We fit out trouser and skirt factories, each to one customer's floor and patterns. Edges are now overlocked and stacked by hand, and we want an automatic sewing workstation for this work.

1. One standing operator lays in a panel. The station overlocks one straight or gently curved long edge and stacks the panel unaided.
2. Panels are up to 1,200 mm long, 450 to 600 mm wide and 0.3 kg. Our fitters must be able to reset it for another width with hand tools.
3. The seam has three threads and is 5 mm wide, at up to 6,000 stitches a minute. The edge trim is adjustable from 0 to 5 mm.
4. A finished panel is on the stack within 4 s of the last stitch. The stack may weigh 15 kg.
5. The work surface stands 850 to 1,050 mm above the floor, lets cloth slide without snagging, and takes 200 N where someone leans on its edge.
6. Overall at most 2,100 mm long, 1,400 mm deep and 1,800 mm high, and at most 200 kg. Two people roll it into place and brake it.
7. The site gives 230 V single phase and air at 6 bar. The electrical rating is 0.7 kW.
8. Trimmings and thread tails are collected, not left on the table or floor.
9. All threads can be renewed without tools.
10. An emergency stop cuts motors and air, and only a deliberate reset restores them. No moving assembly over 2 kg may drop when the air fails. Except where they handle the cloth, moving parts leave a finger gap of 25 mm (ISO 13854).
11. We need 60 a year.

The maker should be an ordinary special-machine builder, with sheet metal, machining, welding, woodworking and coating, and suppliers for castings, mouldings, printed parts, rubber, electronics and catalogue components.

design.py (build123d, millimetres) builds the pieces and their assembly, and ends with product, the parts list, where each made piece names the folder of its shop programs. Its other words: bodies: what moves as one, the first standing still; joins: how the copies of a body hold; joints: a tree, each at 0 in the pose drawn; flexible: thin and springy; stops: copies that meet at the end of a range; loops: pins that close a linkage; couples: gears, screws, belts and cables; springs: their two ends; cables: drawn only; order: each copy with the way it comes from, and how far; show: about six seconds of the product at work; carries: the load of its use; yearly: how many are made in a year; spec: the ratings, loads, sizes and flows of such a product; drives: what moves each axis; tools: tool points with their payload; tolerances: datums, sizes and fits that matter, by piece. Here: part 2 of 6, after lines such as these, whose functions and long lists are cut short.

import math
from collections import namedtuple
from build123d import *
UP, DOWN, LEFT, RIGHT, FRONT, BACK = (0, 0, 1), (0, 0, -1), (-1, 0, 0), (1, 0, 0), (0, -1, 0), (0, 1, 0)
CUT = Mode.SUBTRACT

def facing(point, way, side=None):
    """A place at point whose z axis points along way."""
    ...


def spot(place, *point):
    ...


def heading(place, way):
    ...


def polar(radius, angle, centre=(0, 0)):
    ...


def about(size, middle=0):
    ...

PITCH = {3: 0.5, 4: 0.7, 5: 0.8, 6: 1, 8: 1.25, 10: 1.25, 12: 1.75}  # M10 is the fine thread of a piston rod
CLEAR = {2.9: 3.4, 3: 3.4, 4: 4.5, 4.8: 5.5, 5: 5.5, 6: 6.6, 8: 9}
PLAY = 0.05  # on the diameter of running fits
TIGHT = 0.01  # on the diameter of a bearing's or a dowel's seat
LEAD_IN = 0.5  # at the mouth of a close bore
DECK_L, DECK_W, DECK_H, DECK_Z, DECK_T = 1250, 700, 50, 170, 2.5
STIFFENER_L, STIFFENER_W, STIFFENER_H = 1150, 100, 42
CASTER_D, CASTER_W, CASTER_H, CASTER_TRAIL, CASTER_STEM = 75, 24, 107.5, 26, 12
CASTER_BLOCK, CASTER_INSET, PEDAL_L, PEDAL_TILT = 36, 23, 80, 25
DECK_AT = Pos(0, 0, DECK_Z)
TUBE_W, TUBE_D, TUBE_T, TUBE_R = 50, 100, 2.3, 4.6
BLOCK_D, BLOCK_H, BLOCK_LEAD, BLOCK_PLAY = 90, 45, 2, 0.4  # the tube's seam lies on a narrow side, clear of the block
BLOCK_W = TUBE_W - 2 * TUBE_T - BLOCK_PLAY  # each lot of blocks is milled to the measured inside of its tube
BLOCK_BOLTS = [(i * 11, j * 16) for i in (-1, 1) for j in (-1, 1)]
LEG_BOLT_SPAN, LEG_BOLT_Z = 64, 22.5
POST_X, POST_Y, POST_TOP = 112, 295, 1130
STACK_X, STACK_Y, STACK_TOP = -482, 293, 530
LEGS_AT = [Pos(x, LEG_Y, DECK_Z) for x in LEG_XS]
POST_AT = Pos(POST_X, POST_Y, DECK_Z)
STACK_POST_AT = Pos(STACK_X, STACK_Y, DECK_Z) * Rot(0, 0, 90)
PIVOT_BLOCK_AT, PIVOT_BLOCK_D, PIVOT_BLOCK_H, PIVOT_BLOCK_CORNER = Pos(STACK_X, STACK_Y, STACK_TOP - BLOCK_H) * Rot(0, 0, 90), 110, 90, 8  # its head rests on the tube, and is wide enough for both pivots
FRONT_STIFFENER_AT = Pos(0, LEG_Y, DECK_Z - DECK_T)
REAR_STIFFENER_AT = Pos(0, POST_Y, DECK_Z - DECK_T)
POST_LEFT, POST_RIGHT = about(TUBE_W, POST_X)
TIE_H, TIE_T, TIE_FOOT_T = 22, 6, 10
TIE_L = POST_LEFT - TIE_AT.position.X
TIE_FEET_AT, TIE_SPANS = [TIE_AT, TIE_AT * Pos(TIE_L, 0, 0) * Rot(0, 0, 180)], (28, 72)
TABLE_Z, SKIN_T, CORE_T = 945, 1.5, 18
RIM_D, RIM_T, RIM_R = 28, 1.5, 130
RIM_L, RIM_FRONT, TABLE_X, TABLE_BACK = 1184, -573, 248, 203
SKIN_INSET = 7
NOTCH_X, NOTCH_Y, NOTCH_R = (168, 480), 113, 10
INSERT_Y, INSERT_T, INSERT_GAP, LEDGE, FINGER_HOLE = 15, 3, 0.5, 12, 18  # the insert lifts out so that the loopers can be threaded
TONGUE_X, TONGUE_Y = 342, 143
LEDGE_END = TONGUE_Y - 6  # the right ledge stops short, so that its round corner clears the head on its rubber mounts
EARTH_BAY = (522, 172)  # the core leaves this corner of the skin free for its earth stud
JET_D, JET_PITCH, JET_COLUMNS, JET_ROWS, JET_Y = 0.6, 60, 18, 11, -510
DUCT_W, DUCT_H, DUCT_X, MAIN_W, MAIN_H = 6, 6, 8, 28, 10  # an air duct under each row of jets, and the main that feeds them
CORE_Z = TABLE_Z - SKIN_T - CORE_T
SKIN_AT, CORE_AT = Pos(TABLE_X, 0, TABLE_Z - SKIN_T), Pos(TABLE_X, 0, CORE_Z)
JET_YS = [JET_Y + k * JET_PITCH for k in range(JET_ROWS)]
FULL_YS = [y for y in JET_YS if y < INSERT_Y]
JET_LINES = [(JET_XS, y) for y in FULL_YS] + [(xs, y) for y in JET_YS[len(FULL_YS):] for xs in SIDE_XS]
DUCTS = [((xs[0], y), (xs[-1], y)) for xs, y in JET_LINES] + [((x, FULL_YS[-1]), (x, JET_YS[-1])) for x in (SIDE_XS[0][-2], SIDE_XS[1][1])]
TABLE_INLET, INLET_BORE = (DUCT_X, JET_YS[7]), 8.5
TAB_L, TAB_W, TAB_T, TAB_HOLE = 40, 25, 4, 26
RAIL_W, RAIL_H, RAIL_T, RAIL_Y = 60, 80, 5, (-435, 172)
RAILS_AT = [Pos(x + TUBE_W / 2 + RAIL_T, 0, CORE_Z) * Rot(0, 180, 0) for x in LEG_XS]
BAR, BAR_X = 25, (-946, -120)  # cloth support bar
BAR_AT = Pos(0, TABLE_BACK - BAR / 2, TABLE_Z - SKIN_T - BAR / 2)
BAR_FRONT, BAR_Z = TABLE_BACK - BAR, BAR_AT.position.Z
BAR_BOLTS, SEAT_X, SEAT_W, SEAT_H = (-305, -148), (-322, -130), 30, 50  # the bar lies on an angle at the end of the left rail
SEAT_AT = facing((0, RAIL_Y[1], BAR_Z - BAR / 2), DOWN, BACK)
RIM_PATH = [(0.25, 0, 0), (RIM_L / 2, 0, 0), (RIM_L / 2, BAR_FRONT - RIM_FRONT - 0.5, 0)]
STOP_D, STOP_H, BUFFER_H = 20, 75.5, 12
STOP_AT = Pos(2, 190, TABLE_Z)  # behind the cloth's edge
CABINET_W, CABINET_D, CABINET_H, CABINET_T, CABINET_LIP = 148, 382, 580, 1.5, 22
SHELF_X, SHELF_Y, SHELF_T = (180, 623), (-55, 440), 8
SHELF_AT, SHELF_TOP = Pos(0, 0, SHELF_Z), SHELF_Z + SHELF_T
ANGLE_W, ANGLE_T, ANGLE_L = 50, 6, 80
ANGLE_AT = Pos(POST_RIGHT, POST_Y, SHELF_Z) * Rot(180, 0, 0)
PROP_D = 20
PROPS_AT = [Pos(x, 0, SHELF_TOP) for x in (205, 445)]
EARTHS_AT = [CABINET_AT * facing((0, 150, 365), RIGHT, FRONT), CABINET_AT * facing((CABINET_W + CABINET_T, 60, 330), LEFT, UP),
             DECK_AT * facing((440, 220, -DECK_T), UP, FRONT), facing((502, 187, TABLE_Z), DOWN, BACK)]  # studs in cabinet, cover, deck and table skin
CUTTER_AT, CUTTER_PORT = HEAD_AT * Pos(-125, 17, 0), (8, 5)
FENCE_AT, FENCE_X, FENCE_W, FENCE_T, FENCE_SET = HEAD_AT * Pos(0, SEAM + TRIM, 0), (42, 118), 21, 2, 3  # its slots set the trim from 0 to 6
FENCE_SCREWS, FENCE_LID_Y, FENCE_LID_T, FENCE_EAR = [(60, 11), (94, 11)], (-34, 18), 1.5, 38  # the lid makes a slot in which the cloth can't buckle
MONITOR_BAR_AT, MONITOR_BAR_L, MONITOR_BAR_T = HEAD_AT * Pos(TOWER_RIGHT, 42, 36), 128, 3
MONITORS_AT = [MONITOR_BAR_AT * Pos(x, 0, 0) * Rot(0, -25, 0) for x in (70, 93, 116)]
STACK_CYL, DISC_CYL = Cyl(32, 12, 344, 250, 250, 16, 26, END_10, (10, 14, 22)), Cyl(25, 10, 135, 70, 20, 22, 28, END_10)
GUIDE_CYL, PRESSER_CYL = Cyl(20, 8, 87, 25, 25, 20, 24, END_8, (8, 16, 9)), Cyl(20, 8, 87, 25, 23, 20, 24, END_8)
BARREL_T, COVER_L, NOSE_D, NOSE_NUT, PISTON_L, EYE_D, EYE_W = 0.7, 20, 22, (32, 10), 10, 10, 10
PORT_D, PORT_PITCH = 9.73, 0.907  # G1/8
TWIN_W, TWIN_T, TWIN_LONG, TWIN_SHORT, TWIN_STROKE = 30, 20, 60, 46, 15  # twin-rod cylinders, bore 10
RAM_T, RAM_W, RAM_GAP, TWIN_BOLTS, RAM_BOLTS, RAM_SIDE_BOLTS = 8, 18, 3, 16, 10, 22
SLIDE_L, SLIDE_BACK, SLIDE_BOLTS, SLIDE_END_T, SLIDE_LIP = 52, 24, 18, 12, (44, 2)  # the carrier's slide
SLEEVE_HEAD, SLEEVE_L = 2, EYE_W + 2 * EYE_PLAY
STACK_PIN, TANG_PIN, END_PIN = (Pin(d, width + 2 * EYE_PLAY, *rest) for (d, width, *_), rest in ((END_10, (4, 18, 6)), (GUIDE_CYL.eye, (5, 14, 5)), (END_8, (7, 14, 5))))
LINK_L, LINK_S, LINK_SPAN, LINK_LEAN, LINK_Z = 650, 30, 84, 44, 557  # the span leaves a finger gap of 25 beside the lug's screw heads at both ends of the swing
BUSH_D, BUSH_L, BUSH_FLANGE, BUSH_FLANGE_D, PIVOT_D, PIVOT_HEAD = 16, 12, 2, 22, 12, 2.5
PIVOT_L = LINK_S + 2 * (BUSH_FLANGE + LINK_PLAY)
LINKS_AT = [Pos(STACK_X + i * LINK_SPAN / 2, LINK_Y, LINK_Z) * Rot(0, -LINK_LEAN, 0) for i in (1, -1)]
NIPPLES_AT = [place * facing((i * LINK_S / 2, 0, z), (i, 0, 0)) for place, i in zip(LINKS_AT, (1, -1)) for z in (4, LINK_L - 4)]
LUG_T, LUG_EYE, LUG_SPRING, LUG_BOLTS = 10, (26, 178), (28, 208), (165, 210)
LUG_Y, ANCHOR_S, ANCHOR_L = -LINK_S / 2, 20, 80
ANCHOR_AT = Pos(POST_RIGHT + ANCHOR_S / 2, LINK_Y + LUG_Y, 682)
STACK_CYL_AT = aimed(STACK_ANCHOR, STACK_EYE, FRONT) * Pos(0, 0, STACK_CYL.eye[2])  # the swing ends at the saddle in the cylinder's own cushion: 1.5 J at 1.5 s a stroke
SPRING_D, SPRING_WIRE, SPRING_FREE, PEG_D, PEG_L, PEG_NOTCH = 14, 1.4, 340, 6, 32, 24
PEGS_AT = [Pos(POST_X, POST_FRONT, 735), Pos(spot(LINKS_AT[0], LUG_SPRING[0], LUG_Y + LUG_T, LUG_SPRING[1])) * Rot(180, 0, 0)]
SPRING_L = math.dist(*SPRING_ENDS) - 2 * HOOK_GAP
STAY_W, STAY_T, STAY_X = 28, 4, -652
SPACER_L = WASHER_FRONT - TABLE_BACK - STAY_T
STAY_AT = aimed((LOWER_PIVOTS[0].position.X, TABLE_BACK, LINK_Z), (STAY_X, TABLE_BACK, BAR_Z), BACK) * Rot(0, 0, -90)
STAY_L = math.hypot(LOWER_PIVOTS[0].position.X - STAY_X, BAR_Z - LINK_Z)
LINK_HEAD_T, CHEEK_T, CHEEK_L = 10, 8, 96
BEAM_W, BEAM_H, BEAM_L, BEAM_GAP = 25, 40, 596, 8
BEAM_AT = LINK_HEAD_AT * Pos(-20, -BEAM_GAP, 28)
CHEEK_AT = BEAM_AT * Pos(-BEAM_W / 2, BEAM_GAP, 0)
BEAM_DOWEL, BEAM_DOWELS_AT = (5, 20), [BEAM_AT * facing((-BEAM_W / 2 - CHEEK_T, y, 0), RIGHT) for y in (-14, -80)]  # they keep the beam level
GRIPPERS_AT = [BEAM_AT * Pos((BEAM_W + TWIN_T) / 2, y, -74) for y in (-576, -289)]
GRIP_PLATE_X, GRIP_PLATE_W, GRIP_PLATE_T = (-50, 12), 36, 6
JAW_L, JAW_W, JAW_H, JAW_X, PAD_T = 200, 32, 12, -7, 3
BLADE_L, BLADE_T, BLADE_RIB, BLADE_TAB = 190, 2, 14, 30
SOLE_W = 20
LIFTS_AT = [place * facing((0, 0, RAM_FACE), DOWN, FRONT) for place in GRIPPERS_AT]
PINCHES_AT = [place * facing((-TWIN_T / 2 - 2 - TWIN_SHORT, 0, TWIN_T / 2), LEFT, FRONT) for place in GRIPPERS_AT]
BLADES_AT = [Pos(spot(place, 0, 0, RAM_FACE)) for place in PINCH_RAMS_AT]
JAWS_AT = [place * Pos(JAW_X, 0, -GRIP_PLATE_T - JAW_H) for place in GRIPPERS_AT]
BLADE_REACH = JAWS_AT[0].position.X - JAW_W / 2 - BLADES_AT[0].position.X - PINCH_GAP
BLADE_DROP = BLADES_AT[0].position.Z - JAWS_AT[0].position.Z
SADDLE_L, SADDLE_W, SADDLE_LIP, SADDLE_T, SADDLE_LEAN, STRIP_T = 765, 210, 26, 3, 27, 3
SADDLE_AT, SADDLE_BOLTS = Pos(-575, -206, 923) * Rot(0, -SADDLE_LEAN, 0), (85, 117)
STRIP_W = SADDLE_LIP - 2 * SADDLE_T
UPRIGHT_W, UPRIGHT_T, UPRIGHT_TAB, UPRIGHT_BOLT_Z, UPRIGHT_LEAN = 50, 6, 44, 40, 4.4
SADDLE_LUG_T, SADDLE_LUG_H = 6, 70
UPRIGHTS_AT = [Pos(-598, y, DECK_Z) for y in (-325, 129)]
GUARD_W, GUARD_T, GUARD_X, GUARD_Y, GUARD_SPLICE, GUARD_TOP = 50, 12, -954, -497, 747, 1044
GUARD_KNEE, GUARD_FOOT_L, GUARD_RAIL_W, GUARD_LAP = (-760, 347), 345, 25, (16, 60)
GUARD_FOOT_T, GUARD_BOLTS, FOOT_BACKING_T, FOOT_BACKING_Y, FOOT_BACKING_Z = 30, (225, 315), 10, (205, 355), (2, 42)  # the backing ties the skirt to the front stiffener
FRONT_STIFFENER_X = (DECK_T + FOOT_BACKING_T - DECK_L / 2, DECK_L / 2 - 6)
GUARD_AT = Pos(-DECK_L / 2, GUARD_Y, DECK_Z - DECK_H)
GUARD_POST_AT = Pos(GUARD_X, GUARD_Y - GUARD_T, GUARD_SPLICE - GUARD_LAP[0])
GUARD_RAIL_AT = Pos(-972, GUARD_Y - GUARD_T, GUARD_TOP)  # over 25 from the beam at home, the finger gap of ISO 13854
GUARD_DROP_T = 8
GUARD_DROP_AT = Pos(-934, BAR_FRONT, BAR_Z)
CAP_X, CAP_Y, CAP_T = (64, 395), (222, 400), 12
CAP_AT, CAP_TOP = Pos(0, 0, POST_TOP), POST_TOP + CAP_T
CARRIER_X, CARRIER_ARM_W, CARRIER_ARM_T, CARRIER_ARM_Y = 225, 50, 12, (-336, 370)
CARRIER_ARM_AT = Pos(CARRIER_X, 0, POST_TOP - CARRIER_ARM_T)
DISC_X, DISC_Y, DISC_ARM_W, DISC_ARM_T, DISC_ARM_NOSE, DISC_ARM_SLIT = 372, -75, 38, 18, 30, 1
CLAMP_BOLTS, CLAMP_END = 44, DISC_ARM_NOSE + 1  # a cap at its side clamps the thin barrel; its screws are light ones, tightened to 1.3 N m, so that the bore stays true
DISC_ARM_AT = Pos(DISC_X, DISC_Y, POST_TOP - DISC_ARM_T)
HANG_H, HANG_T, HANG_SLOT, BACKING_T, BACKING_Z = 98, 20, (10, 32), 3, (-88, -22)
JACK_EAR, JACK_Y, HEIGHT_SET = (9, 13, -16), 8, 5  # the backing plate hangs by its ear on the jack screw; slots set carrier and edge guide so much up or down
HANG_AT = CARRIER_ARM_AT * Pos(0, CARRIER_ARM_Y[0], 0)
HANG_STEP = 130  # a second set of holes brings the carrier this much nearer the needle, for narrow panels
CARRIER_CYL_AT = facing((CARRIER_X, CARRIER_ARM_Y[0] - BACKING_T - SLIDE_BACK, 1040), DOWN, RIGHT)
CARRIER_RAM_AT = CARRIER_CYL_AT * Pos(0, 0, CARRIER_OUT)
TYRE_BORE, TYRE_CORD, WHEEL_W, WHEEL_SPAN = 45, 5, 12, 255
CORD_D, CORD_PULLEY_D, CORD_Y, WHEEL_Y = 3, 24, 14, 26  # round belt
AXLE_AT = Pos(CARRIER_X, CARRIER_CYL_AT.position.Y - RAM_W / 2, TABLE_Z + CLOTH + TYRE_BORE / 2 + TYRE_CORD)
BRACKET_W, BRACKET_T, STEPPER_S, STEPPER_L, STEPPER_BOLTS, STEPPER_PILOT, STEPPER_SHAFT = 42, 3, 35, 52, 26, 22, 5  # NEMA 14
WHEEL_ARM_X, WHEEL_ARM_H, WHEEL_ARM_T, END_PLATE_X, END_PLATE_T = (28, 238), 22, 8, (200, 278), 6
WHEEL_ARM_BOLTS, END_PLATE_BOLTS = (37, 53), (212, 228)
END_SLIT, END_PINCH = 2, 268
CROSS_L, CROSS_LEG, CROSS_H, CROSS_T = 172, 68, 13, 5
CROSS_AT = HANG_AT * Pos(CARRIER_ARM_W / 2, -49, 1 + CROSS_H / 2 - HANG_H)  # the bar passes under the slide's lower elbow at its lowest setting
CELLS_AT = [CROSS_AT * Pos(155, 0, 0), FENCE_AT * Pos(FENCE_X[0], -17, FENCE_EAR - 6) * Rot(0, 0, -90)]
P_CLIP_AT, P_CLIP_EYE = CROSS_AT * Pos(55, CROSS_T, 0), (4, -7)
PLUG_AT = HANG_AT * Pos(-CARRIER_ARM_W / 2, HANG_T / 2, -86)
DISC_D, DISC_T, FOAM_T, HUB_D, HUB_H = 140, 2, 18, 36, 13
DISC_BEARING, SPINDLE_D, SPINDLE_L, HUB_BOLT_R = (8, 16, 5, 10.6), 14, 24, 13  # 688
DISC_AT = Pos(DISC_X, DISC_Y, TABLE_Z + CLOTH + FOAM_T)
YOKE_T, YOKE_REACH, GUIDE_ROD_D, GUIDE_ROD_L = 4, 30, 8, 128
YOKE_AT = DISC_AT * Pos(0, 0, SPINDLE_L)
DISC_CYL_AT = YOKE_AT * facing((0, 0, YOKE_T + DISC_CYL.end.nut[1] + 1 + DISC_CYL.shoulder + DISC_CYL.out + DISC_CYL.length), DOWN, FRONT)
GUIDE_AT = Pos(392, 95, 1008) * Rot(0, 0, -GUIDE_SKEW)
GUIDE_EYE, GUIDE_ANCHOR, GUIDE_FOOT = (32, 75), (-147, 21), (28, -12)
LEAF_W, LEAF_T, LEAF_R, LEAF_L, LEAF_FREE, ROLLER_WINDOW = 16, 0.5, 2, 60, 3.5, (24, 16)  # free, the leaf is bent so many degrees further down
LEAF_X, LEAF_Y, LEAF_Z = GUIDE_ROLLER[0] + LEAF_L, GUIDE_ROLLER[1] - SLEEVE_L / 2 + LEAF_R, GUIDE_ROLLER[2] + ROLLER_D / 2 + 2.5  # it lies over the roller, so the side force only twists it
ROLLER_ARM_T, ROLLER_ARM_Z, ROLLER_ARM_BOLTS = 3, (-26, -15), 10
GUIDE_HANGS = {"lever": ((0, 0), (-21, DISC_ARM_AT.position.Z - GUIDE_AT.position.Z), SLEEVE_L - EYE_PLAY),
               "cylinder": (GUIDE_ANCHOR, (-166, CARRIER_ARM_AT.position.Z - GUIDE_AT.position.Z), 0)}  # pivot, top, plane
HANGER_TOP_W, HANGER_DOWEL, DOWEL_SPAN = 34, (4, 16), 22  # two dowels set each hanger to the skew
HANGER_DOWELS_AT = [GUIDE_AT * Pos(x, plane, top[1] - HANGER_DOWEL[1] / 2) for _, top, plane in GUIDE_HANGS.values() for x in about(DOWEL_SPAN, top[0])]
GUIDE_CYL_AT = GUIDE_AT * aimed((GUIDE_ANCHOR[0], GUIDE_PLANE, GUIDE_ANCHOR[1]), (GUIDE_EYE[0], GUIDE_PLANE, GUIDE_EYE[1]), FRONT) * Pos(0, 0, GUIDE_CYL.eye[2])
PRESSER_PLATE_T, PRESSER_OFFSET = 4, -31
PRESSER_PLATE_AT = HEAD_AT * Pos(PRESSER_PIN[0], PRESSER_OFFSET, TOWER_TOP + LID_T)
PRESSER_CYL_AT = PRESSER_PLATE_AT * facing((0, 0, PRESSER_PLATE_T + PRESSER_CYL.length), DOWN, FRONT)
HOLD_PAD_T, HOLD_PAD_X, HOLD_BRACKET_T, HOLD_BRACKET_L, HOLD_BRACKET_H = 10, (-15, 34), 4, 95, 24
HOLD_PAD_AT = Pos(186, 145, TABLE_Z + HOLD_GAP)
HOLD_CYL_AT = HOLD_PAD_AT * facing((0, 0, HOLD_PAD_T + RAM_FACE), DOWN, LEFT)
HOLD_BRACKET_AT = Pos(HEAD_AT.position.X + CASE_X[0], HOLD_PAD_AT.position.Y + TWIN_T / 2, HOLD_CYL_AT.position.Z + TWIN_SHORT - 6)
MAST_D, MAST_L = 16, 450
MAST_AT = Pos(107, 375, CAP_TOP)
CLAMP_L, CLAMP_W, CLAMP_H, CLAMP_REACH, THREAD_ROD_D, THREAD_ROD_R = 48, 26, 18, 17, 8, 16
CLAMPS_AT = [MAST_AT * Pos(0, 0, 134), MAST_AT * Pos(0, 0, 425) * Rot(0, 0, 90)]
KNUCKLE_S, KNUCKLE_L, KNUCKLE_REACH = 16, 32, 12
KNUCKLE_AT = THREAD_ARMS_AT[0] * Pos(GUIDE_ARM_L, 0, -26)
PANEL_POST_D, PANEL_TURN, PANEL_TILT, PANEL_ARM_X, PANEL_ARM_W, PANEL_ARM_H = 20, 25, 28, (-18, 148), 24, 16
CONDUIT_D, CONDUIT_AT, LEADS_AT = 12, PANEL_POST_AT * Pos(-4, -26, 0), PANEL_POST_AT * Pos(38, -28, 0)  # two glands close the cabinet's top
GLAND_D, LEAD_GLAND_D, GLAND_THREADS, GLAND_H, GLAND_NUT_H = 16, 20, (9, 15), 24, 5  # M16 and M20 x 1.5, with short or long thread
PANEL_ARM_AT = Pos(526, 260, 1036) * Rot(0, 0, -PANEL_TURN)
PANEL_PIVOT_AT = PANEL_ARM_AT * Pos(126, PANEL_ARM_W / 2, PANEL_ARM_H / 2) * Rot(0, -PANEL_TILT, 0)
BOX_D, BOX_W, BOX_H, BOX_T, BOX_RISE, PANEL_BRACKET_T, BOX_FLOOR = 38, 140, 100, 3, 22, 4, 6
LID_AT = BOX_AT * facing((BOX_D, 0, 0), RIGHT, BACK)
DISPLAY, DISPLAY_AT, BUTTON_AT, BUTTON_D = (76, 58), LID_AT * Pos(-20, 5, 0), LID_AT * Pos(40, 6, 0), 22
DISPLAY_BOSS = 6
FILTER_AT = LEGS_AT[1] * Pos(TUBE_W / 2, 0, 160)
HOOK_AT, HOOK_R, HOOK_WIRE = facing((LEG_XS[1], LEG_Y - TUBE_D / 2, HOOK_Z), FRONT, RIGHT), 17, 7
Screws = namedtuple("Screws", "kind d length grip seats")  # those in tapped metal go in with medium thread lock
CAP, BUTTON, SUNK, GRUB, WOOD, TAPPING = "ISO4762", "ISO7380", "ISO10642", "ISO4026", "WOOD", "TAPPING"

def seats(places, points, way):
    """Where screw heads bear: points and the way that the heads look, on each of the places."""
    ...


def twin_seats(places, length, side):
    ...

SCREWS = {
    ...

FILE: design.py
    "Hanger screw": Screws(CAP, 6, 25, CARRIER_ARM_T, seats(HANG_AT, [(x, HANG_T / 2, CARRIER_ARM_T) for x in (-16, 16)], UP)),
    "Jack screw": Screws(CAP, 5, 40, CARRIER_ARM_T - JACK_EAR[2], seats(HANG_AT, [(0, JACK_Y, CARRIER_ARM_T)], UP)),
    "Carrier screw": Screws(CAP, 5, 35, HANG_T + BACKING_T, seats(HANG_AT, [(x, HANG_T, -50) for x in about(SLIDE_BOLTS)], BACK)),
    "Bracket screw": Screws(CAP, 4, 12, BRACKET_T, seats(CARRIER_RAM_AT, [(x, RAM_W / 2 + BRACKET_T, RAM_GAP + SLIDE_END_T / 2) for x in about(RAM_SIDE_BOLTS)], BACK)),
    "Stepper screw": Screws(CAP, 3, 6, BRACKET_T, seats(AXLE_AT, [(x, 0, z) for x in about(STEPPER_BOLTS) for z in about(STEPPER_BOLTS)], BACK)),
    "Wheel arm screw": Screws(CAP, 5, 10, BRACKET_T, seats(AXLE_AT, [(x, -BRACKET_T, 0) for x in WHEEL_ARM_BOLTS], FRONT)),
    "End plate screw": Screws(CAP, 5, 12, END_PLATE_T, seats(AXLE_AT, [(x, -END_PLATE_T, 0) for x in END_PLATE_BOLTS], FRONT)),
    "Axle bolt": Screws(CAP, 5, 45, END_PLATE_T + WHEEL_Y + WHEEL_W / 2, seats(AXLE_AT, [(WHEEL_SPAN, -END_PLATE_T, 0)], FRONT)),
    "End pinch screw": Screws(CAP, 3, 20, (WHEEL_ARM_H + END_SLIT) / 2, seats(AXLE_AT, [(END_PINCH, -END_PLATE_T / 2, WHEEL_ARM_H / 2)], UP)),
    "Wheel set screw": Screws(GRUB, 3, 5, 0, seats(AXLE_AT, [(0, 7, STEPPER_SHAFT / 2 - 0.5 + 5)], UP)),
    "Cross bar screw": Screws(CAP, 3, 12, CROSS_T, seats(CROSS_AT, [(CROSS_T, y, 0) for y in (54, 63)], RIGHT)),
    "Photocell screw": Screws(CAP, 3, 16, 12, seats(CELLS_AT[0], [(x, -12, 0) for x in (-9, 9)], FRONT)),
    "P clip screw": Screws(BUTTON, 3, 10, CROSS_T, seats(P_CLIP_AT, [(0, -CROSS_T, 0)], FRONT)),
    "Fence cell screw": Screws(CAP, 3, 18, 12 + FENCE_LID_T, seats(CELLS_AT[1], [(x, -12, 0) for x in (-9, 9)], FRONT)),
    "Plug screw": Screws(CAP, 3, 10, 3, seats(PLUG_AT, [(-3, 0, z) for z in (14, 22)], LEFT)),
    "Clamp screw": Screws(CAP, 3, 25, (DISC_ARM_W + DISC_ARM_SLIT) / 2, seats(DISC_ARM_AT, [(DISC_ARM_W / 2, y, DISC_ARM_T / 2) for y in about(CLAMP_BOLTS)], RIGHT)),
    "Guide rod screw": Screws(CAP, 4, 12, YOKE_T, seats(YOKE_AT, [(-YOKE_REACH, 0, 0)], DOWN)),
    "Spindle screw": Screws(BUTTON, 5, 8, 0, seats(DISC_AT, [(0, 0, -2 * DISC_BEARING[2])], DOWN)),
    "Hub screw": Screws(BUTTON, 3, 10, DISC_T, seats(DISC_AT, [(*polar(HUB_BOLT_R, a), DISC_T) for a in (30, 150, 270)], UP)),
    "Lever hanger screw": Screws(CAP, 6, 30, DISC_ARM_T, seats(GUIDE_AT, [(GUIDE_HANGS["lever"][1][0], GUIDE_HANGS["lever"][2], POST_TOP - GUIDE_AT.position.Z)], UP)),
    "Cylinder hanger screw": Screws(CAP, 6, 25, CARRIER_ARM_T, seats(GUIDE_AT, [(GUIDE_HANGS["cylinder"][1][0], 0, POST_TOP - GUIDE_AT.position.Z)], UP)),
    "Roller arm screw": Screws(CAP, 4, 12, ROLLER_ARM_T, seats(GUIDE_AT, [(x, EYE_W / 2 + ROLLER_ARM_T, GUIDE_FOOT[1]) for x in about(ROLLER_ARM_BOLTS, GUIDE_FOOT[0])], BACK)),
    "Leaf screw": Screws(CAP, 3, 5, LEAF_T, seats(GUIDE_AT, [(LEAF_X - LEAF_T, y, sum(ROLLER_ARM_Z) / 2) for y in about(LEAF_W / 2, LEAF_Y + LEAF_W / 2)], LEFT)),
    "Presser plate screw": Screws(CAP, 5, 10, PRESSER_PLATE_T, seats(PRESSER_PLATE_AT, [(x, 78, PRESSER_PLATE_T) for x in (-11, 11)], UP)),
    "Hold-down screw": Screws(CAP, 4, 25, TWIN_T, twin_seats(HOLD_CYL_AT, TWIN_SHORT, -1)),
    "Hold-down pad screw": Screws(SUNK, 4, 16, HOLD_PAD_T, seats(HOLD_PAD_AT, [(x, 0, 0) for x in about(RAM_BOLTS)], DOWN)),
    "Hold-down bracket screw": Screws(CAP, 5, 10, HOLD_BRACKET_T, seats(HOLD_BRACKET_AT, [(-HOLD_BRACKET_T, y, 0) for y in (65, 85)], LEFT)),
    "Fence screw": Screws(CAP, 3, 6, FENCE_T + FENCE_LID_T, seats(FENCE_AT, [(x, y, FENCE_T + FENCE_LID_T) for x, y in FENCE_SCREWS], UP)),
    "Cutter screw": Screws(CAP, 3, 6, 3, seats(CUTTER_AT, [(x, 0, 3) for x in (19, 26)], UP)),
    "Monitor bar screw": Screws(BUTTON, 4, 8, MONITOR_BAR_T, seats(MONITOR_BAR_AT, [(MONITOR_BAR_T, y, 0) for y in (16, 30)], RIGHT)),
    "Monitor screw": Screws(CAP, 3, 16, 12, seats(MONITORS_AT, [(0, -12, 0)], FRONT)),
    "Mast bolt": Screws(CAP, 8, 30, CAP_T, seats(MAST_AT, [(0, 0, -CAP_T)], DOWN)),
    "Mast set screw": Screws(GRUB, 5, 10, 0, seats(CLAMPS_AT, [(0, MAST_D / 2 + 10, 0)], BACK)),
    "Rod set screw": Screws(GRUB, 4, 6, 0, seats(CLAMPS_AT, [(0, -CLAMP_REACH - THREAD_ROD_D / 2 - 6, 0)], FRONT) + seats(KNUCKLE_AT, [(0, THREAD_ROD_D / 2 + 6, 0)], BACK)
                            + seats(KNUCKLE_AT, [(0, -KNUCKLE_REACH - THREAD_ROD_D / 2 - 6, 0)], FRONT)),
    "Panel arm bolt": Screws(CAP, 8, 30, PANEL_ARM_H, seats(PANEL_ARM_AT, [(0, 0, PANEL_ARM_H)], UP)),
    "Tilt screw": Screws(CAP, 8, 20, PANEL_BRACKET_T, seats(PANEL_PIVOT_AT, [(0, PANEL_BRACKET_T, 0)], BACK)),
    "Box screw": Screws(CAP, 4, 16, PANEL_BRACKET_T + BOX_FLOOR, seats(PANEL_PIVOT_AT, [(0, y, BOX_RISE - PANEL_BRACKET_T) for y in (18, 38)], DOWN)),
    "Lid screw": Screws(TAPPING, 2.9, 13, BOX_T + 1, seats(LID_AT, [(x, y, BOX_T + 1) for x in about(BOX_W - 14) for y in about(BOX_H - 14)], UP)),
    "Display screw": Screws(TAPPING, 2.9, 9.5, 2, seats(DISPLAY_AT, [(0, y, -DISPLAY_BOSS - 2) for y in about(DISPLAY[1] + 12)], DOWN)),
    "Filter screw": Screws(CAP, 5, 16, 3, seats(FILTER_AT, [(3, y, 0) for y in (-33, 33)], RIGHT)),
}
# Toothed washers bite through the coat, and so earth the frame's members
Washer = namedtuple("Washer", "name outside inside t")
PLAIN_4, PLAIN_5, PLAIN_6, THICK_5 = Washer("ISO7089 M4", 9, 4.3, 0.8), Washer("ISO7089 M5", 10, 5.3, 1), Washer("ISO7089 M6", 12, 6.4, 1.6), Washer("thick washer DIN 7349, 5.3 x 15 x 2", 15, 5.3, 2)
PLAIN_8, TOOTHED_8, TOOTHED_6 = Washer("ISO7089 M8", 16, 8.4, 1.6), Washer("toothed lock washer DIN 6798 A 8.4", 15, 8.4, 0.8), Washer("toothed lock washer DIN 6798 A 6.4", 11, 6.4, 0.7)
WASHED = {**dict.fromkeys(("Foot bolt", "Leg bolt", "Cap bolt"), TOOTHED_8), **dict.fromkeys(("Hanger bolt", "Motor bolt"), TOOTHED_6),
          **dict.fromkeys(("Upright bolt", "Guard bolt", "Splice bolt", "Arm bolt", "Panel arm bolt"), PLAIN_8),
          "Stacker eye screw": PLAIN_6, "Tang screw": PLAIN_5, "Rod end screw": PLAIN_5, "Roller arm screw": PLAIN_4, "Carrier screw": THICK_5}
WASHERS_AT = {name: SCREWS[name].seats for name in WASHED}
SCREWS.update({name: SCREWS[name]._replace(grip=SCREWS[name].grip + washer.t, seats=seats(WASHERS_AT[name], [(0, 0, washer.t)], UP)) for name, washer in WASHED.items()})
NUTTED = {"Bar nut": "Bar bolt", "Upright nut": "Upright bolt", "Splice nut": "Splice bolt", "Drop nut": "Drop bolt",
          "Link head nut": "Link head bolt", "Axle nut": "Axle bolt", "Box nut": "Box screw", "Fence cell nut": "Fence cell screw"}
CLINCHED, CLINCH_HOLE, STANDOFF_HOLE = ("Cabinet bolt", "Shelf bolt", "Cover screw", "Wall screw"), 6.4, 4.2  # M3 clinch nuts take the standoffs' hole
RIVET_D, RIVET_L = 7, 12  # blind rivet nuts M5 in the tubes' walls
RIVETS_AT = [*[seat * Pos(0, 0, -SCREWS[name].grip) for name in ("Tie screw", "Leg plug screw", "Filter screw") for seat in SCREWS[name].seats], HOOK_AT, PEGS_AT[0] * facing((0, 0, 0), FRONT)]
RIVETED = {"Stacker post-1": (1, 2), "Rear post-1": (3, 4, 9), "Leg-1": (5,), "Leg-2": (6, 7, 8)}


def behind(name):
    """Where the nuts of these screws bear."""
    return [seat * Pos(0, 0, -SCREWS[name].grip) * Rot(180, 0, 0) for seat in SCREWS[name].seats]


def cover_flat(cyl):
    """How far the flats of a round cylinder's covers lie from its axis."""
    return cyl.bore / 2 + 2


def rod_tip(cyl):
    return cyl.length + cyl.shoulder + cyl.out + cyl.end.thread


def round_ports(place, cyl, ways=(DOWN, DOWN)):
    """Seats of the elbows on both covers of a round cylinder."""
    return [place * facing(point, RIGHT, way) for point, way in zip([(cover_flat(cyl), 0, z) for z in (COVER_L / 2, cyl.length - COVER_L / 2)], ways)]


def twin_ports(place, ways=(BACK, BACK)):
    return [place * facing((TWIN_W / 2, 0, z), RIGHT, way) for z, way in zip((-33, -5), ways)]

PORTS = {"stacker": round_ports(STACK_CYL_AT, STACK_CYL, ((0, -1, -1), UP)), "disc": round_ports(DISC_CYL_AT, DISC_CYL, (BACK, DOWN)),
         "guide": round_ports(GUIDE_CYL_AT, GUIDE_CYL, (FRONT, FRONT)), "presser": round_ports(PRESSER_CYL_AT, PRESSER_CYL, (BACK, DOWN)),
         **{f"lift {k}": twin_ports(place, (DOWN, (0, 1, -1))) for k, place in enumerate(LIFTS_AT, 1)}, **{f"pinch {k}": twin_ports(place) for k, place in enumerate(PINCHES_AT, 1)},
         "carrier": twin_ports(CARRIER_CYL_AT), "hold-down": twin_ports(HOLD_CYL_AT)}
Fitting = namedtuple("Fitting", "thread stud d height rise reach")
ELBOW, LARGE_ELBOW = Fitting(5, 3.5, 9.6, 14, 8, 15), Fitting(PORT_D, 5.5, 14, 19, 11, 19)
# Check valves take the place of the stacker's elbows, and lock its air in when the supply is dumped; the button on each lets it out by hand
CHECK, PILOT_SPAN, PILOT_Z, RELEASE_D = LARGE_ELBOW._replace(d=16, height=32), 6, 24, 8
ELBOWED = {"Large elbow": ["disc", "guide", "presser"], "Elbow": ["lift 1", "lift 2", "pinch 1", "pinch 2", "carrier", "hold-down"]}

# ---------------------------------------------------------------- features

PLANES = {"x": lambda at: Plane.YZ.offset(at), "y": lambda at: Plane.XZ.offset(-at), "z": lambda at: Plane.XY.offset(at)}
AXES = {"x": RIGHT, "y": BACK, "z": UP}
STANDING, HANGING = (Align.CENTER, Align.CENTER, Align.MIN), (Align.CENTER, Align.CENTER, Align.MAX)


def outline(plane, corners):
    """A sketch through corners (u, v), or (u, v, radius) where one is rounded."""
    with BuildSketch(plane) as sketch:
        Polygon(*[corner[:2] for corner in corners], align=None)
        for u, v, radius in (corner for corner in corners if len(corner) > 2 and corner[2]):
            fillet(sketch.vertices().sort_by_distance((u, v, 0))[0], radius)
    return sketch.sketch


def rectangle(u, v, radius=0):
    return [(u[0], v[0], radius), (u[1], v[0], radius), (u[1], v[1], radius), (u[0], v[1], radius)]


def folded(line, thickness, radius=None):
    """Corners of a folded sheet's section: one face follows line, the metal lies to its left."""
    radius, points = radius or thickness, [Vector(p) for p in line]
    ways = [(b - a).normalized() for a, b in zip(points, points[1:])]
    near, far = [], []
    for point, a, b in zip(points, ways[:1] + ways, ways + ways[-1:]):
        turn, shift = a.cross(b).Z, Vector(-a.Y - b.Y, a.X + b.X) * (thickness / (1 + a.dot(b)))
        radii = (0, 0) if abs(turn) < 1e-9 else (radius + thickness, radius) if turn > 0 else (radius, radius + thickness)
        near.append((point.X, point.Y, radii[0]))
        far.append((point.X + shift.X, point.Y + shift.Y, radii[1]))
    return near + far[::-1]


def slab(axis, span, corners, mode=Mode.ADD):
    """An outline extruded along x, y or z over span."""
    extrude(outline(PLANES[axis](span[0]), corners), amount=span[1] - span[0], dir=AXES[axis], mode=mode)


def lever(axis, span, a, d_a, b, d_b, mode=Mode.ADD):
    """Two round ends and the tangents between them, extruded over span."""
    angle, spread = math.degrees(math.atan2(b[1] - a[1], b[0] - a[0])), math.degrees(math.acos((d_a - d_b) / 2 / math.dist(a, b)))
    with BuildSketch(PLANES[axis](span[0])) as sketch:
        with BuildLine():
            first = ThreePointArc(*[polar(d_a / 2, angle + turn, a) for turn in (spread, 180, -spread)])
            second = ThreePointArc(*[polar(d_b / 2, angle + turn, b) for turn in (-spread, 0, spread)])
            Line(first @ 1, second @ 0)
            Line(second @ 1, first @ 0)
        make_face()
    extrude(sketch.sketch, amount=span[1] - span[0], dir=AXES[axis], mode=mode)


def block(x, y, z, mode=Mode.ADD):
    with Locations((min(x), min(y), min(z))):
        Box(abs(x[1] - x[0]), abs(y[1] - y[0]), abs(z[1] - z[0]), align=Align.MIN, mode=mode)


def rod(axis, span, d, *centres, mode=Mode.ADD):
    """Cylinders along x, y or z over span."""
    plane = PLANES[axis](min(span))
    with Locations(*[facing(plane.from_local_coords(centre), AXES[axis]) for centre in centres or [(0, 0)]]):
        Cylinder(d / 2, abs(span[1] - span[0]), align=STANDING, mode=mode)


def bore(axis, span, d, *centres):
    rod(axis, span, d, *centres, mode=CUT)


def turned(profile, place=Location(), mode=Mode.ADD):
    """A profile of (radius, z) revolved about the z axis of place."""
    revolve(outline(Plane(place * Rot(90, 0, 0)), profile), Axis(place), mode=mode)


def holes(places, d, depth, above=0):
    with Locations(*[place * Pos(0, 0, above) for place in places]):
        Cylinder(d / 2, depth + above, align=HANGING, mode=CUT)


def blind_holes(places, d, depth):
    """Drilled holes with the drill's point below them."""
    holes(places, d, depth)
    with Locations(*[place * Pos(0, 0, -depth) for place in places]):
        Cone(0, d / 2, 0.3 * d, align=HANGING, mode=CUT)


def blind_thread(places, d, depth, above=0):
    """Tapped holes with the drill's run-out below them."""
    holes(places, d, depth, above)
    blind_holes(places, d - PITCH[d], depth + 2 * PITCH[d])


def seen_from(place, name, which=slice(None)):
    return [place.inverse() * seat for seat in SCREWS[name].seats[which]]


def clearance(place, *names, d=None, which=slice(None)):
    """Clearance holes for these screws in the piece that stands at place."""
    for name in names:
        holes(seen_from(place, name, which), d or CLEAR[SCREWS[name].d], SCREWS[name].length, 1)


def countersunk(place, name, head, d, which=slice(None)):
    clearance(place, name, d=d, which=which)
    with Locations(*seen_from(place, name, which)):
        Cone(0, head / 2, head / 2, align=HANGING, mode=CUT)


def tapped(place, *names, through=0, which=slice(None)):
    """Threads for these screws: blind, or running on by through past their tips."""
    for name in names:
        screws, places = SCREWS[name], seen_from(place, name, which)
        if through:
            holes(places, screws.d, screws.length + through, 3)
        else:
            blind_thread(places, screws.d, screws.length + 2 * PITCH[screws.d], 1)


def height_slots(place, name, span):
    """Upright slots through span for these screws, which lie along y."""
    d = CLEAR[SCREWS[name].d]
    for x, _, z in (seat.position for seat in seen_from(place, name)):
        lever("y", span, (x, z - HEIGHT_SET), d, (x, z + HEIGHT_SET), d, CUT)


def rivet_holes(place, copy):
    holes([place.inverse() * RIVETS_AT[k - 1] for k in RIVETED[copy]], RIVET_D, TUBE_T + 1, 1)


def dowel_holes(place, dowels, d, depth):
    """Reamed holes along these dowels, from their feet on."""
    holes([place.inverse() * dowel * Pos(0, 0, depth) for dowel in dowels], d, depth)


def lead_in(z, d, way):
    """A chamfer at the mouth of a bore about z, which opens up (1) or down (-1)."""
    turned([(0, z), (d / 2 + LEAD_IN, z), (d / 2, z - way * LEAD_IN), (0, z - way * LEAD_IN)], mode=CUT)


def tube(axis, span, u, v, wall, radius):
    slab(axis, span, rectangle(about(u), about(v), radius))
    slab(axis, span, rectangle(about(u - 2 * wall), about(v - 2 * wall), radius - wall), CUT)


def bent_rod(corners, d, radius, wall=0):
    with BuildLine() as path:
        FilletPolyline(*corners, radius=radius)
    with BuildSketch(Plane(corners[0], z_dir=Vector(corners[1]) - Vector(corners[0]))) as section:
        Circle(d / 2)
        if wall:
            Circle(d / 2 - wall, mode=CUT)
    sweep(section.sketch, path.line)


# ---------------------------------------------------------------- deck and frame

def make_deck():
    x, y, bend = DECK_L / 2, DECK_W / 2, 2 * DECK_T
    with BuildPart() as part:
        slab("x", about(DECK_L - 2 * bend), folded([(y, -DECK_H), (y, 0), (-y, 0), (-y, -DECK_H)], DECK_T))
        slab("y", about(DECK_W - 2 * bend), folded([(x, -DECK_H), (x, 0), (-x, 0), (-x, -DECK_H)], DECK_T))
        for i in (-1, 1):  # the skirts run on to close the corners
            block(about(DECK_L), (i * y, i * (y - DECK_T)), (-DECK_H, -bend - 3))
        clearance(DECK_AT, "Foot bolt", "Cabinet bolt", "Guard bolt")
        holes([DECK_AT.inverse() * EARTHS_AT[2]], 4, 0, DECK_T)
    return part.part


def stiffener(place, span):
    y = STIFFENER_W / 2
    with BuildPart() as part:
        slab("x", span, folded([(y, -STIFFENER_H), (y, 0), (-y, 0), (-y, -STIFFENER_H)], DECK_T))
        clearance(place, "Foot bolt")
    return part.part


def make_front_stiffener():
    return stiffener(FRONT_STIFFENER_AT, FRONT_STIFFENER_X)


def make_rear_stiffener():
    return stiffener(REAR_STIFFENER_AT, about(STIFFENER_L))


def make_caster_block():
    with BuildPart() as part:
        block(about(CASTER_BLOCK), about(CASTER_BLOCK), (0, DECK_Z - DECK_T - CASTER_H))
        blind_thread([Rot(180, 0, 0)], CASTER_STEM, 24)
    return part.part


def make_post_block():
    with BuildPart() as part:
        block(about(BLOCK_W), about(BLOCK_D), (0, BLOCK_H))
        chamfer(part.edges().filter_by(Axis.Y).group_by(Axis.Z)[-1], BLOCK_LEAD)
        bore("z", (0, BLOCK_H), 8, *BLOCK_BOLTS)
        bore("x", about(BLOCK_W), 8, *[(y, LEG_BOLT_Z) for y in about(LEG_BOLT_SPAN)])
    return part.part


def make_pivot_block():
    with BuildPart() as part:
        block(about(BLOCK_W), about(BLOCK_D), (0, BLOCK_H))
        block(about(BLOCK_W), about(PIVOT_BLOCK_D), (BLOCK_H, PIVOT_BLOCK_H))
        chamfer(part.edges().filter_by(Axis.Y).group_by(Axis.Z)[0], BLOCK_LEAD)
        chamfer(part.edges().filter_by(Axis.X).group_by(Axis.Z)[-1], PIVOT_BLOCK_CORNER)
        bore("x", about(BLOCK_W), 8, *[(y, LEG_BOLT_Z) for y in about(LEG_BOLT_SPAN)])
        tapped(PIVOT_BLOCK_AT, "Pivot bolt", "Guide pivot bolt", through=BLOCK_W)
        blind_holes([PIVOT_BLOCK_AT.inverse() * place for place in RIVETS_AT[:2]], RIVET_D + 2.5, RIVET_L + 0.5)  # room for the tie bar's rivet nuts
    return part.part


def make_leg():
    with BuildPart() as part:
        tube("z", (0, CORE_Z - RAIL_T - DECK_Z), TUBE_W, TUBE_D, TUBE_T, TUBE_R)
        clearance(LEGS_AT[0], "Leg bolt", which=slice(4))
        rivet_holes(LEGS_AT[1], "Leg-2")
    return part.part


def make_rear_post():
    with BuildPart() as part:
        tube("z", (0, POST_TOP - DECK_Z), TUBE_W, TUBE_D, TUBE_T, TUBE_R)
        clearance(POST_AT, "Leg bolt")
        rivet_holes(POST_AT, "Rear post-1")
    return part.part


def make_stacker_post():
    with BuildPart() as part:
        tube("z", (0, STACK_TOP - DECK_Z), TUBE_W, TUBE_D, TUBE_T, TUBE_R)
        clearance(STACK_POST_AT, "Leg bolt")
        rivet_holes(STACK_POST_AT, "Stacker post-1")
    return part.part


def make_tie_bar():
    with BuildPart() as part:
        block((TIE_FOOT_T, TIE_L - TIE_FOOT_T), about(TIE_T), about(TIE_H))
    return part.part


def tie_foot(span):
    with BuildPart() as part:
        block((0, TIE_FOOT_T), about(span + 16), about(TIE_H))
        bore("x", (0, TIE_FOOT_T), CLEAR[5], *[(y, 0) for y in about(span)])
    return part.part


def make_short_tie_foot():
    return tie_foot(TIE_SPANS[0])


def make_long_tie_foot():
    return tie_foot(TIE_SPANS[1])


def make_table_rail():
    with BuildPart() as part:
        slab("y", RAIL_Y, [(0, 0), (RAIL_W, 0), (RAIL_W, RAIL_T), (RAIL_T, RAIL_T), (RAIL_T, RAIL_H), (0, RAIL_H)])
        clearance(RAILS_AT[0], "Rail screw", d=6.6)
    return part.part


def make_bar_seat():
    with BuildPart() as part:
        slab("y", SEAT_X, [(0, 0), (SEAT_W, 0), (SEAT_W, RAIL_T), (RAIL_T, RAIL_T), (RAIL_T, SEAT_H), (0, SEAT_H)])
        clearance(SEAT_AT, "Bar bolt")
    return part.part


def make_shelf_angle():
    with BuildPart() as part:
        slab("y", about(ANGLE_L), [(0, 0), (ANGLE_W, 0), (ANGLE_W, ANGLE_T), (ANGLE_T, ANGLE_T), (ANGLE_T, ANGLE_W), (0, ANGLE_W)])
        tapped(ANGLE_AT, "Angle bolt", through=1)
    return part.part


def make_cylinder_anchor():
    with BuildPart() as part:
        block(about(ANCHOR_S), (0, ANCHOR_L), about(ANCHOR_S))
        tapped(ANCHOR_AT, "Stacker eye screw", which=slice(1))
    return part.part


def gland_holes(place):
    for gland, d in ((CONDUIT_AT, GLAND_D), (LEADS_AT, LEAD_GLAND_D)):
        holes([place.inverse() * gland], d + 0.4, SHELF_T + CABINET_T)


def make_head_shelf():
    (left, right), (front, back), (ear_front, ear_back) = SHELF_X, SHELF_Y, about(ANGLE_L, POST_Y)
    with BuildPart() as part:
        slab("z", (0, SHELF_T), [(left, front, 8), (right, front, 8), (right, 335, 8), (430, back, 8), (left, back, 8), (left, ear_back, 8), (POST_RIGHT + 8, ear_back, 4), (POST_RIGHT + 8, ear_front, 4), (left, ear_front, 8)])
        slab("z", (0, SHELF_T), rectangle((260, 380), (10, 330), 20), CUT)  # window under the oil pan
        clearance(SHELF_AT, "Shelf bolt", "Angle bolt", "Prop bolt", "Post bolt", "Mount screw")
        gland_holes(SHELF_AT)
        tapped(SHELF_AT, "Hanger bolt", through=1)
        tapped(SHELF_AT, "Bond screw", through=2, which=slice(3))
    return part.part


def make_table_prop():
    with BuildPart() as part:
        rod("z", (0, CORE_Z - SHELF_TOP), PROP_D)
        tapped(PROPS_AT[0], "Prop bolt", "Prop screw", which=slice(1))
    return part.part


# ---------------------------------------------------------------- table

def table_corners(inset, notch, left_back):
    """The table's outline inside the rim, with the notch for the head; left_back closes it."""
    x, front = RIM_L / 2 - inset, RIM_FRONT + inset
    return [(-x, front, RIM_R - inset), (x, front, RIM_R - inset), (x, TABLE_BACK, 4), *[(u - TABLE_X, v, radius) for u, v, radius in notch], *left_back]


def make_table_skin():
    a, b = NOTCH_X
    with BuildPart() as part:
        slab("z", (0, SKIN_T), table_corners(SKIN_INSET, [(b, TABLE_BACK, 4), (b, INSERT_Y, NOTCH_R), (a, INSERT_Y, NOTCH_R), (a, TABLE_BACK, 4)], [(SKIN_INSET - RIM_L / 2, TABLE_BACK, 4)]))
        bore("z", (0, SKIN_T), JET_D, *[(x, y) for xs, y in JET_LINES for x in xs])
        countersunk(SKIN_AT, "Table screw", 6, 3.9)
        countersunk(SKIN_AT, "Prop screw", 9, 7.2)
        clearance(SKIN_AT, "Bar bolt", "Stop bolt")
        holes([SKIN_AT.inverse() * EARTHS_AT[3]], 4, 0, SKIN_T)
    return part.part


def insert_rebate():
    """The outline of the ledge that the insert lies on."""
    return rectangle([x - TABLE_X for x in NOTCH_X], (INSERT_Y, TONGUE_Y + 2 * NOTCH_R), NOTCH_R)


def make_table_core():
    step, (a, b), (bay_x, bay_y) = BAR_X[1] + 10 - TABLE_X, NOTCH_X, EARTH_BAY
    notch = [(bay_x, TABLE_BACK, 4), (bay_x, bay_y, 8), (b, bay_y, 4), (b, LEDGE_END, 8), (b - LEDGE, LEDGE_END, 3), (b - LEDGE, INSERT_Y + LEDGE, 8),
             (a + LEDGE, INSERT_Y + LEDGE, 8), (a + LEDGE, NOTCH_Y, 3), (a, NOTCH_Y, 8), (a, TABLE_BACK, 4)]
    with BuildPart() as part:
        slab("z", (0, CORE_T), table_corners(RIM_D / 2, notch, [(step, TABLE_BACK, 4), (step, BAR_FRONT, 8), ((RIM_D - RIM_L) / 2, BAR_FRONT, 4)]))
        slab("z", (CORE_T + SKIN_T - INSERT_T, CORE_T), insert_rebate(), CUT)
        for ends in DUCTS:
            lever("z", (CORE_T - DUCT_H, CORE_T), ends[0], DUCT_W, ends[1], DUCT_W, CUT)
        slab("z", (CORE_T - MAIN_H, CORE_T), rectangle(about(MAIN_W, DUCT_X), (JET_YS[0] - MAIN_W / 4, FULL_YS[-1] + MAIN_W / 4), MAIN_W / 4), CUT)
        bore("z", (0, CORE_T), INLET_BORE, TABLE_INLET)
        holes(seen_from(CORE_AT, "Table screw"), 2, CORE_T + SKIN_T)
        holes(seen_from(CORE_AT, "Rail screw") + seen_from(CORE_AT, "Tab screw"), 3.4, CORE_T + RAIL_T)
        clearance(CORE_AT, "Stop bolt")
        clearance(CORE_AT, "Prop screw", d=CLEAR[6])
    return part.part


def make_table_insert():
    left, right, front, back = NOTCH_X[0] + INSERT_GAP, NOTCH_X[1] - INSERT_GAP, INSERT_Y + INSERT_GAP, NOTCH_Y + 1
    with BuildPart() as part:
        slab("z", (0, INSERT_T), [(left, front, NOTCH_R), (right, front, NOTCH_R), (right, TONGUE_Y, 2), (TONGUE_X, TONGUE_Y, 3), (TONGUE_X, back, 5), (left, back, 2)])
        bore("z", (0, INSERT_T), FINGER_HOLE, (right - 35, front + 30))
    return part.part


def make_rim_half():
    with BuildPart() as part:
        bent_rod(RIM_PATH, RIM_D, RIM_R, RIM_T)
    return part.part


def make_rim_tab():
    with BuildPart() as part:
        slab("z", (-TAB_T, 0), [(0, -TAB_W / 2), (TAB_L, -TAB_W / 2, 4), (TAB_L, TAB_W / 2, 4), (0, TAB_W / 2)])
        bore("z", (-TAB_T, 0), 6.6, (TAB_HOLE, 0))
    return part.part


def make_support_bar():
    with BuildPart() as part:
        block(BAR_X, about(BAR), about(BAR))
        clearance(BAR_AT, "Bar bolt", "Drop bolt")
        tapped(BAR_AT, "Stay screw")
    return part.part


def make_stay():
    with BuildPart() as part:
        lever("y", (0, STAY_T), (0, 0), STAY_W, (0, STAY_L), BAR - 3)
        clearance(STAY_AT, "Stay screw", "Pivot bolt")
    return part.part


def make_stop_pin():
    with BuildPart() as part:
        rod("z", (0, STOP_H), STOP_D)
        chamfer(part.edges().filter_by(GeomType.CIRCLE), 0.5)
        tapped(STOP_AT, "Stop bolt")
        blind_thread([Pos(0, 0, STOP_H)], 6, 12)
    return part.part


# ---------------------------------------------------------------- saddle and guard

def make_saddle():
    with BuildPart() as part:
        slab("y", about(SADDLE_L), folded([(-SADDLE_LIP, -SADDLE_W), (0, -SADDLE_W), (0, 0), (-SADDLE_LIP, 0)], SADDLE_T))
        clearance(SADDLE_AT, "Saddle screw", d=6)
    return part.part


def make_saddle_strip():
    with BuildPart() as part:
        block(about(STRIP_W), about(SADDLE_L), (0, STRIP_T))
    return part.part


def make_saddle_upright():
    """Flat bar whose head leans over to a tab behind the saddle's face."""
    saddle = UPRIGHTS_AT[0].inverse() * Pos(0, UPRIGHTS_AT[0].position.Y - SADDLE_AT.position.Y, 0) * SADDLE_AT
    top, bottom, bend = 20 - SADDLE_BOLTS[0], -20 - SADDLE_BOLTS[1], SADDLE_T + 2.5 * UPRIGHT_T
    head = [spot(saddle, x, 0, z)[::2] for x, z in ((-bend - 25, bottom), (-bend, bottom), (-bend, top), (-bend - 25, top))]

    def edge(side, height, radius):
        return *spot(Pos(0, 0, UPRIGHT_BOLT_Z) * Rot(0, UPRIGHT_LEAN, 0), side * UPRIGHT_W / 2, 0, height)[::2], radius

    with BuildPart() as part:
        slab("y", (0, UPRIGHT_T), [edge(-1, -32, 3), edge(1, -32, 3), edge(1, 560, 20), *head, edge(-1, 620, 10)])
        tab = folded([(-bend - 10, 0), (-SADDLE_T, 0), (-SADDLE_T, UPRIGHT_TAB)], UPRIGHT_T, 1.5 * UPRIGHT_T)
        extrude(outline(Plane(saddle * Pos(0, 0, bottom)), tab), amount=top - bottom, dir=heading(saddle, UP))
        clearance(UPRIGHTS_AT[0], "Upright bolt")
        tapped(UPRIGHTS_AT[0], "Saddle screw", through=1)
    return part.part


def make_saddle_lug():
    with BuildPart() as part:
        block(about(UPRIGHT_W - 10), (UPRIGHT_T, UPRIGHT_T + SADDLE_LUG_T), (0, SADDLE_LUG_H))
        clearance(UPRIGHTS_AT[0], "Upright bolt")
    return part.part


def make_guard_knee():
    x, _, z = GUARD_AT.position
    (left, right), toe, knee, top = about(GUARD_W, GUARD_X - x), GUARD_KNEE[0] - x, GUARD_KNEE[1] - z, GUARD_SPLICE + GUARD_LAP[1] - z
    with BuildPart() as part:
        slab("y", (0, GUARD_T), [(0, 0), (0, GUARD_W), (toe + 22, GUARD_W, 6), (right, knee + 20, 6), (right, top, 3), (left, top, 3), (left, knee, 6), (toe, 0, 6)])
        clearance(GUARD_AT, "Splice bolt")
    return part.part


def make_guard_foot():
    with BuildPart() as part:
        block((-GUARD_FOOT_T, 0), (GUARD_T, GUARD_FOOT_L), (0, GUARD_W))
        clearance(GUARD_AT, "Guard bolt")
    return part.part


def make_foot_backing():
    with BuildPart() as part:
        block((DECK_T, DECK_T + FOOT_BACKING_T), FOOT_BACKING_Y, FOOT_BACKING_Z)
        tapped(GUARD_AT, "Guard bolt", through=1)
    return part.part


def make_guard_post():
    with BuildPart() as part:
        block(about(GUARD_W), (0, GUARD_T), (0, GUARD_TOP - GUARD_POST_AT.position.Z))
        clearance(GUARD_POST_AT, "Splice bolt")
    return part.part


def make_guard_rail():
    with BuildPart() as part:
        block(about(GUARD_RAIL_W), (0, BAR_FRONT - GUARD_RAIL_AT.position.Y), (0, GUARD_T))
    return part.part


def make_guard_drop():
    (left, right), top = about(GUARD_RAIL_W, GUARD_RAIL_AT.position.X - GUARD_DROP_AT.position.X), GUARD_TOP - BAR_Z
    with BuildPart() as part:
        slab("y", (-GUARD_DROP_T, 0), [(-11, -15, 4), (14, -15, 4), (14, 8, 10), (right, top - 37, 10), (right, top), (left, top), (left, top - 44, 10), (-11, 0, 10)])
        clearance(GUARD_DROP_AT, "Drop bolt")
    return part.part


# ---------------------------------------------------------------- stacker

def link(driven):
    with BuildPart() as part:
        lever("y", about(LINK_S), (0, 0), LINK_S, (0, LINK_L), LINK_S)
        bore("y", about(LINK_S), BUSH_D, (0, 0), (0, LINK_L))
        holes([LINKS_AT[not driven].inverse() * place for place in (NIPPLES_AT[:2] if driven else NIPPLES_AT[2:])], 5, LINK_S / 2)
        if driven:
            clearance(LINKS_AT[0], "Lug screw")
    return part.part


def make_drive_link():
    return link(True)


def make_guide_link():
    return link(False)


def sleeve(d, length, head_d, head, hole):
    """A journal that a screw clamps; it stands on z = 0, its head on top."""
    with BuildPart() as part:
        turned([(hole / 2, 0), (d / 2 - 0.3, 0), (d / 2, 0.3), (d / 2, length), (head_d / 2, length), (head_d / 2, length + head - 0.3), (head_d / 2 - 0.3, length + head), (hole / 2, length + head)])
    return part.part


def make_pivot_sleeve():
    return sleeve(PIVOT_D - PLAY, PIVOT_L, BUSH_FLANGE_D, PIVOT_HEAD, 8.4)


def make_eye_sleeve():
    return sleeve(EYE_D - PLAY, SLEEVE_L, 15, SLEEVE_HEAD, 6.4)


def pin_sleeve(pin):
    return sleeve(pin.d - PLAY, pin.length, pin.collar_d, pin.collar, pin.screw + 0.3)


def make_stacker_sleeve():
    return pin_sleeve(STACK_PIN)


def make_tang_sleeve():
    return pin_sleeve(TANG_PIN)


def make_rod_end_sleeve():
    return pin_sleeve(END_PIN)


def spacer(d, length, hole):
    with BuildPart() as part:
        rod("z", (0, length), d)
        chamfer(part.edges().filter_by(GeomType.CIRCLE), 0.3)
        bore("z", (0, length), hole)
    return part.part


def make_pivot_spacer():
    return spacer(BUSH_FLANGE_D, SPACER_L, 8.4)


def make_link_lug():
    root = LINK_S / 2
    with BuildPart() as part:
        slab("y", (LUG_Y, LUG_Y + LUG_T), [(root, LUG_BOLTS[0] - 25), (root + 20, LUG_BOLTS[0] - 25, 4), (LUG_EYE[0] + 14, LUG_EYE[1] - 8, 10), (LUG_EYE[0] + 14, LUG_EYE[1] + 12, 10),
                                          (root + 20, LUG_BOLTS[1] + 25, 4), (root, LUG_BOLTS[1] + 25)])
        bore("y", (LUG_Y, LUG_Y + LUG_T), 6, LUG_EYE)
        bore("y", (LUG_Y, LUG_Y + LUG_T), 5, LUG_SPRING)
        tapped(LINKS_AT[0], "Lug screw")
    return part.part


def make_link_head():
    with BuildPart() as part:
        slab("y", (0, LINK_HEAD_T), [(-LINK_SPAN - 18, -19, 12), (18, -19, 12), (18, 22, 10), (-2, 54, 6), (-48, 54, 6), (-LINK_SPAN - 18, 14, 10)])
        bore("y", (0, LINK_HEAD_T), 8.4, (0, 0), (-LINK_SPAN, 0))
    return part.part


def make_beam_cheek():
    with BuildPart() as part:
        block((-CHEEK_T, 0), (-CHEEK_L, 0), about(BEAM_H))
        tapped(CHEEK_AT, "Cheek bolt", through=1)
        dowel_holes(CHEEK_AT, BEAM_DOWELS_AT, BEAM_DOWEL[0] - TIGHT, CHEEK_T)
    return part.part


def make_gripper_beam():
    with BuildPart() as part:
        block(about(BEAM_W), (-BEAM_L, 0), about(BEAM_H))
        clearance(BEAM_AT, "Cheek bolt")
        dowel_holes(BEAM_AT, BEAM_DOWELS_AT, BEAM_DOWEL[0] + 2 * TIGHT, CHEEK_T + BEAM_W)
        tapped(BEAM_AT, "Lift screw", "Beam tie screw")
    return part.part


def make_gripper_plate():
    with BuildPart() as part:
        slab("z", (-GRIP_PLATE_T, 0), rectangle(GRIP_PLATE_X, about(GRIP_PLATE_W), 3))
        clearance(GRIPPERS_AT[0], "Jaw screw")
        tapped(GRIPPERS_AT[0], "Pinch screw", through=2)
    return part.part


def make_gripper_jaw():
    with BuildPart() as part:
        block(about(JAW_W), about(JAW_L), (0, JAW_H))
        countersunk(JAWS_AT[0], "Jaw screw", 9, CLEAR[4])
    return part.part


def make_gripper_pad():
    with BuildPart() as part:
        slab("z", (-PAD_T, 0), rectangle(about(JAW_W), about(JAW_L), 1))
        bore("z", (-PAD_T, 0), 5, *[(-JAW_X, y) for y in about(RAM_BOLTS)])
    return part.part


def make_gripper_blade():
    with BuildPart() as part:
        slab("y", about(BLADE_L), folded([(-BLADE_T, 8), (-BLADE_T, -BLADE_DROP), (BLADE_REACH, -BLADE_DROP)], BLADE_T))
        for i in (-1, 1):
            block((-BLADE_T, 0), (i * BLADE_TAB / 2, i * BLADE_L / 2), (BLADE_RIB - BLADE_DROP, 8), CUT)
        clearance(BLADES_AT[0], "Blade screw")
    return part.part


def make_blade_sole():
    """Level with the jaw's pad, it drags the cloth into a fold against it."""
    with BuildPart() as part:
        block((-SOLE_W, 0), about(BLADE_L), (-PAD_T, 0))
    return part.part


def make_stacker_spring():
    """The room that its close coils take; the hooks are left out"""
    with BuildPart() as part:
        rod("z", (0, SPRING_L), SPRING_D)
        bore("z", (0, SPRING_L), SPRING_D - 2 * SPRING_WIRE)
    return part.part

# ---------------------------------------------------------------- overhead arms, carrier, disc, edge guide

def make_cap_plate():
    with BuildPart() as part:
        slab("z", (0, CAP_T), rectangle(CAP_X, CAP_Y, 4))
        clearance(CAP_AT, "Cap bolt", "Arm bolt", "Mast bolt")
        tapped(CAP_AT, "Amplifier screw")
    return part.part


def make_carrier_arm():
    with BuildPart() as part:
        block(about(CARRIER_ARM_W), CARRIER_ARM_Y, (0, CARRIER_ARM_T))
        clearance(CARRIER_ARM_AT, "Hanger screw", "Jack screw", "Cylinder hanger screw", "Clip screw")
        clearance(CARRIER_ARM_AT * Pos(0, -HANG_STEP, 0), "Hanger screw", "Jack screw")
        tapped(CARRIER_ARM_AT, "Arm bolt", through=1)
        dowel_holes(CARRIER_ARM_AT, HANGER_DOWELS_AT[2:], HANGER_DOWEL[0] + 2 * TIGHT, HANGER_DOWEL[1] + CARRIER_ARM_T)
    return part.part
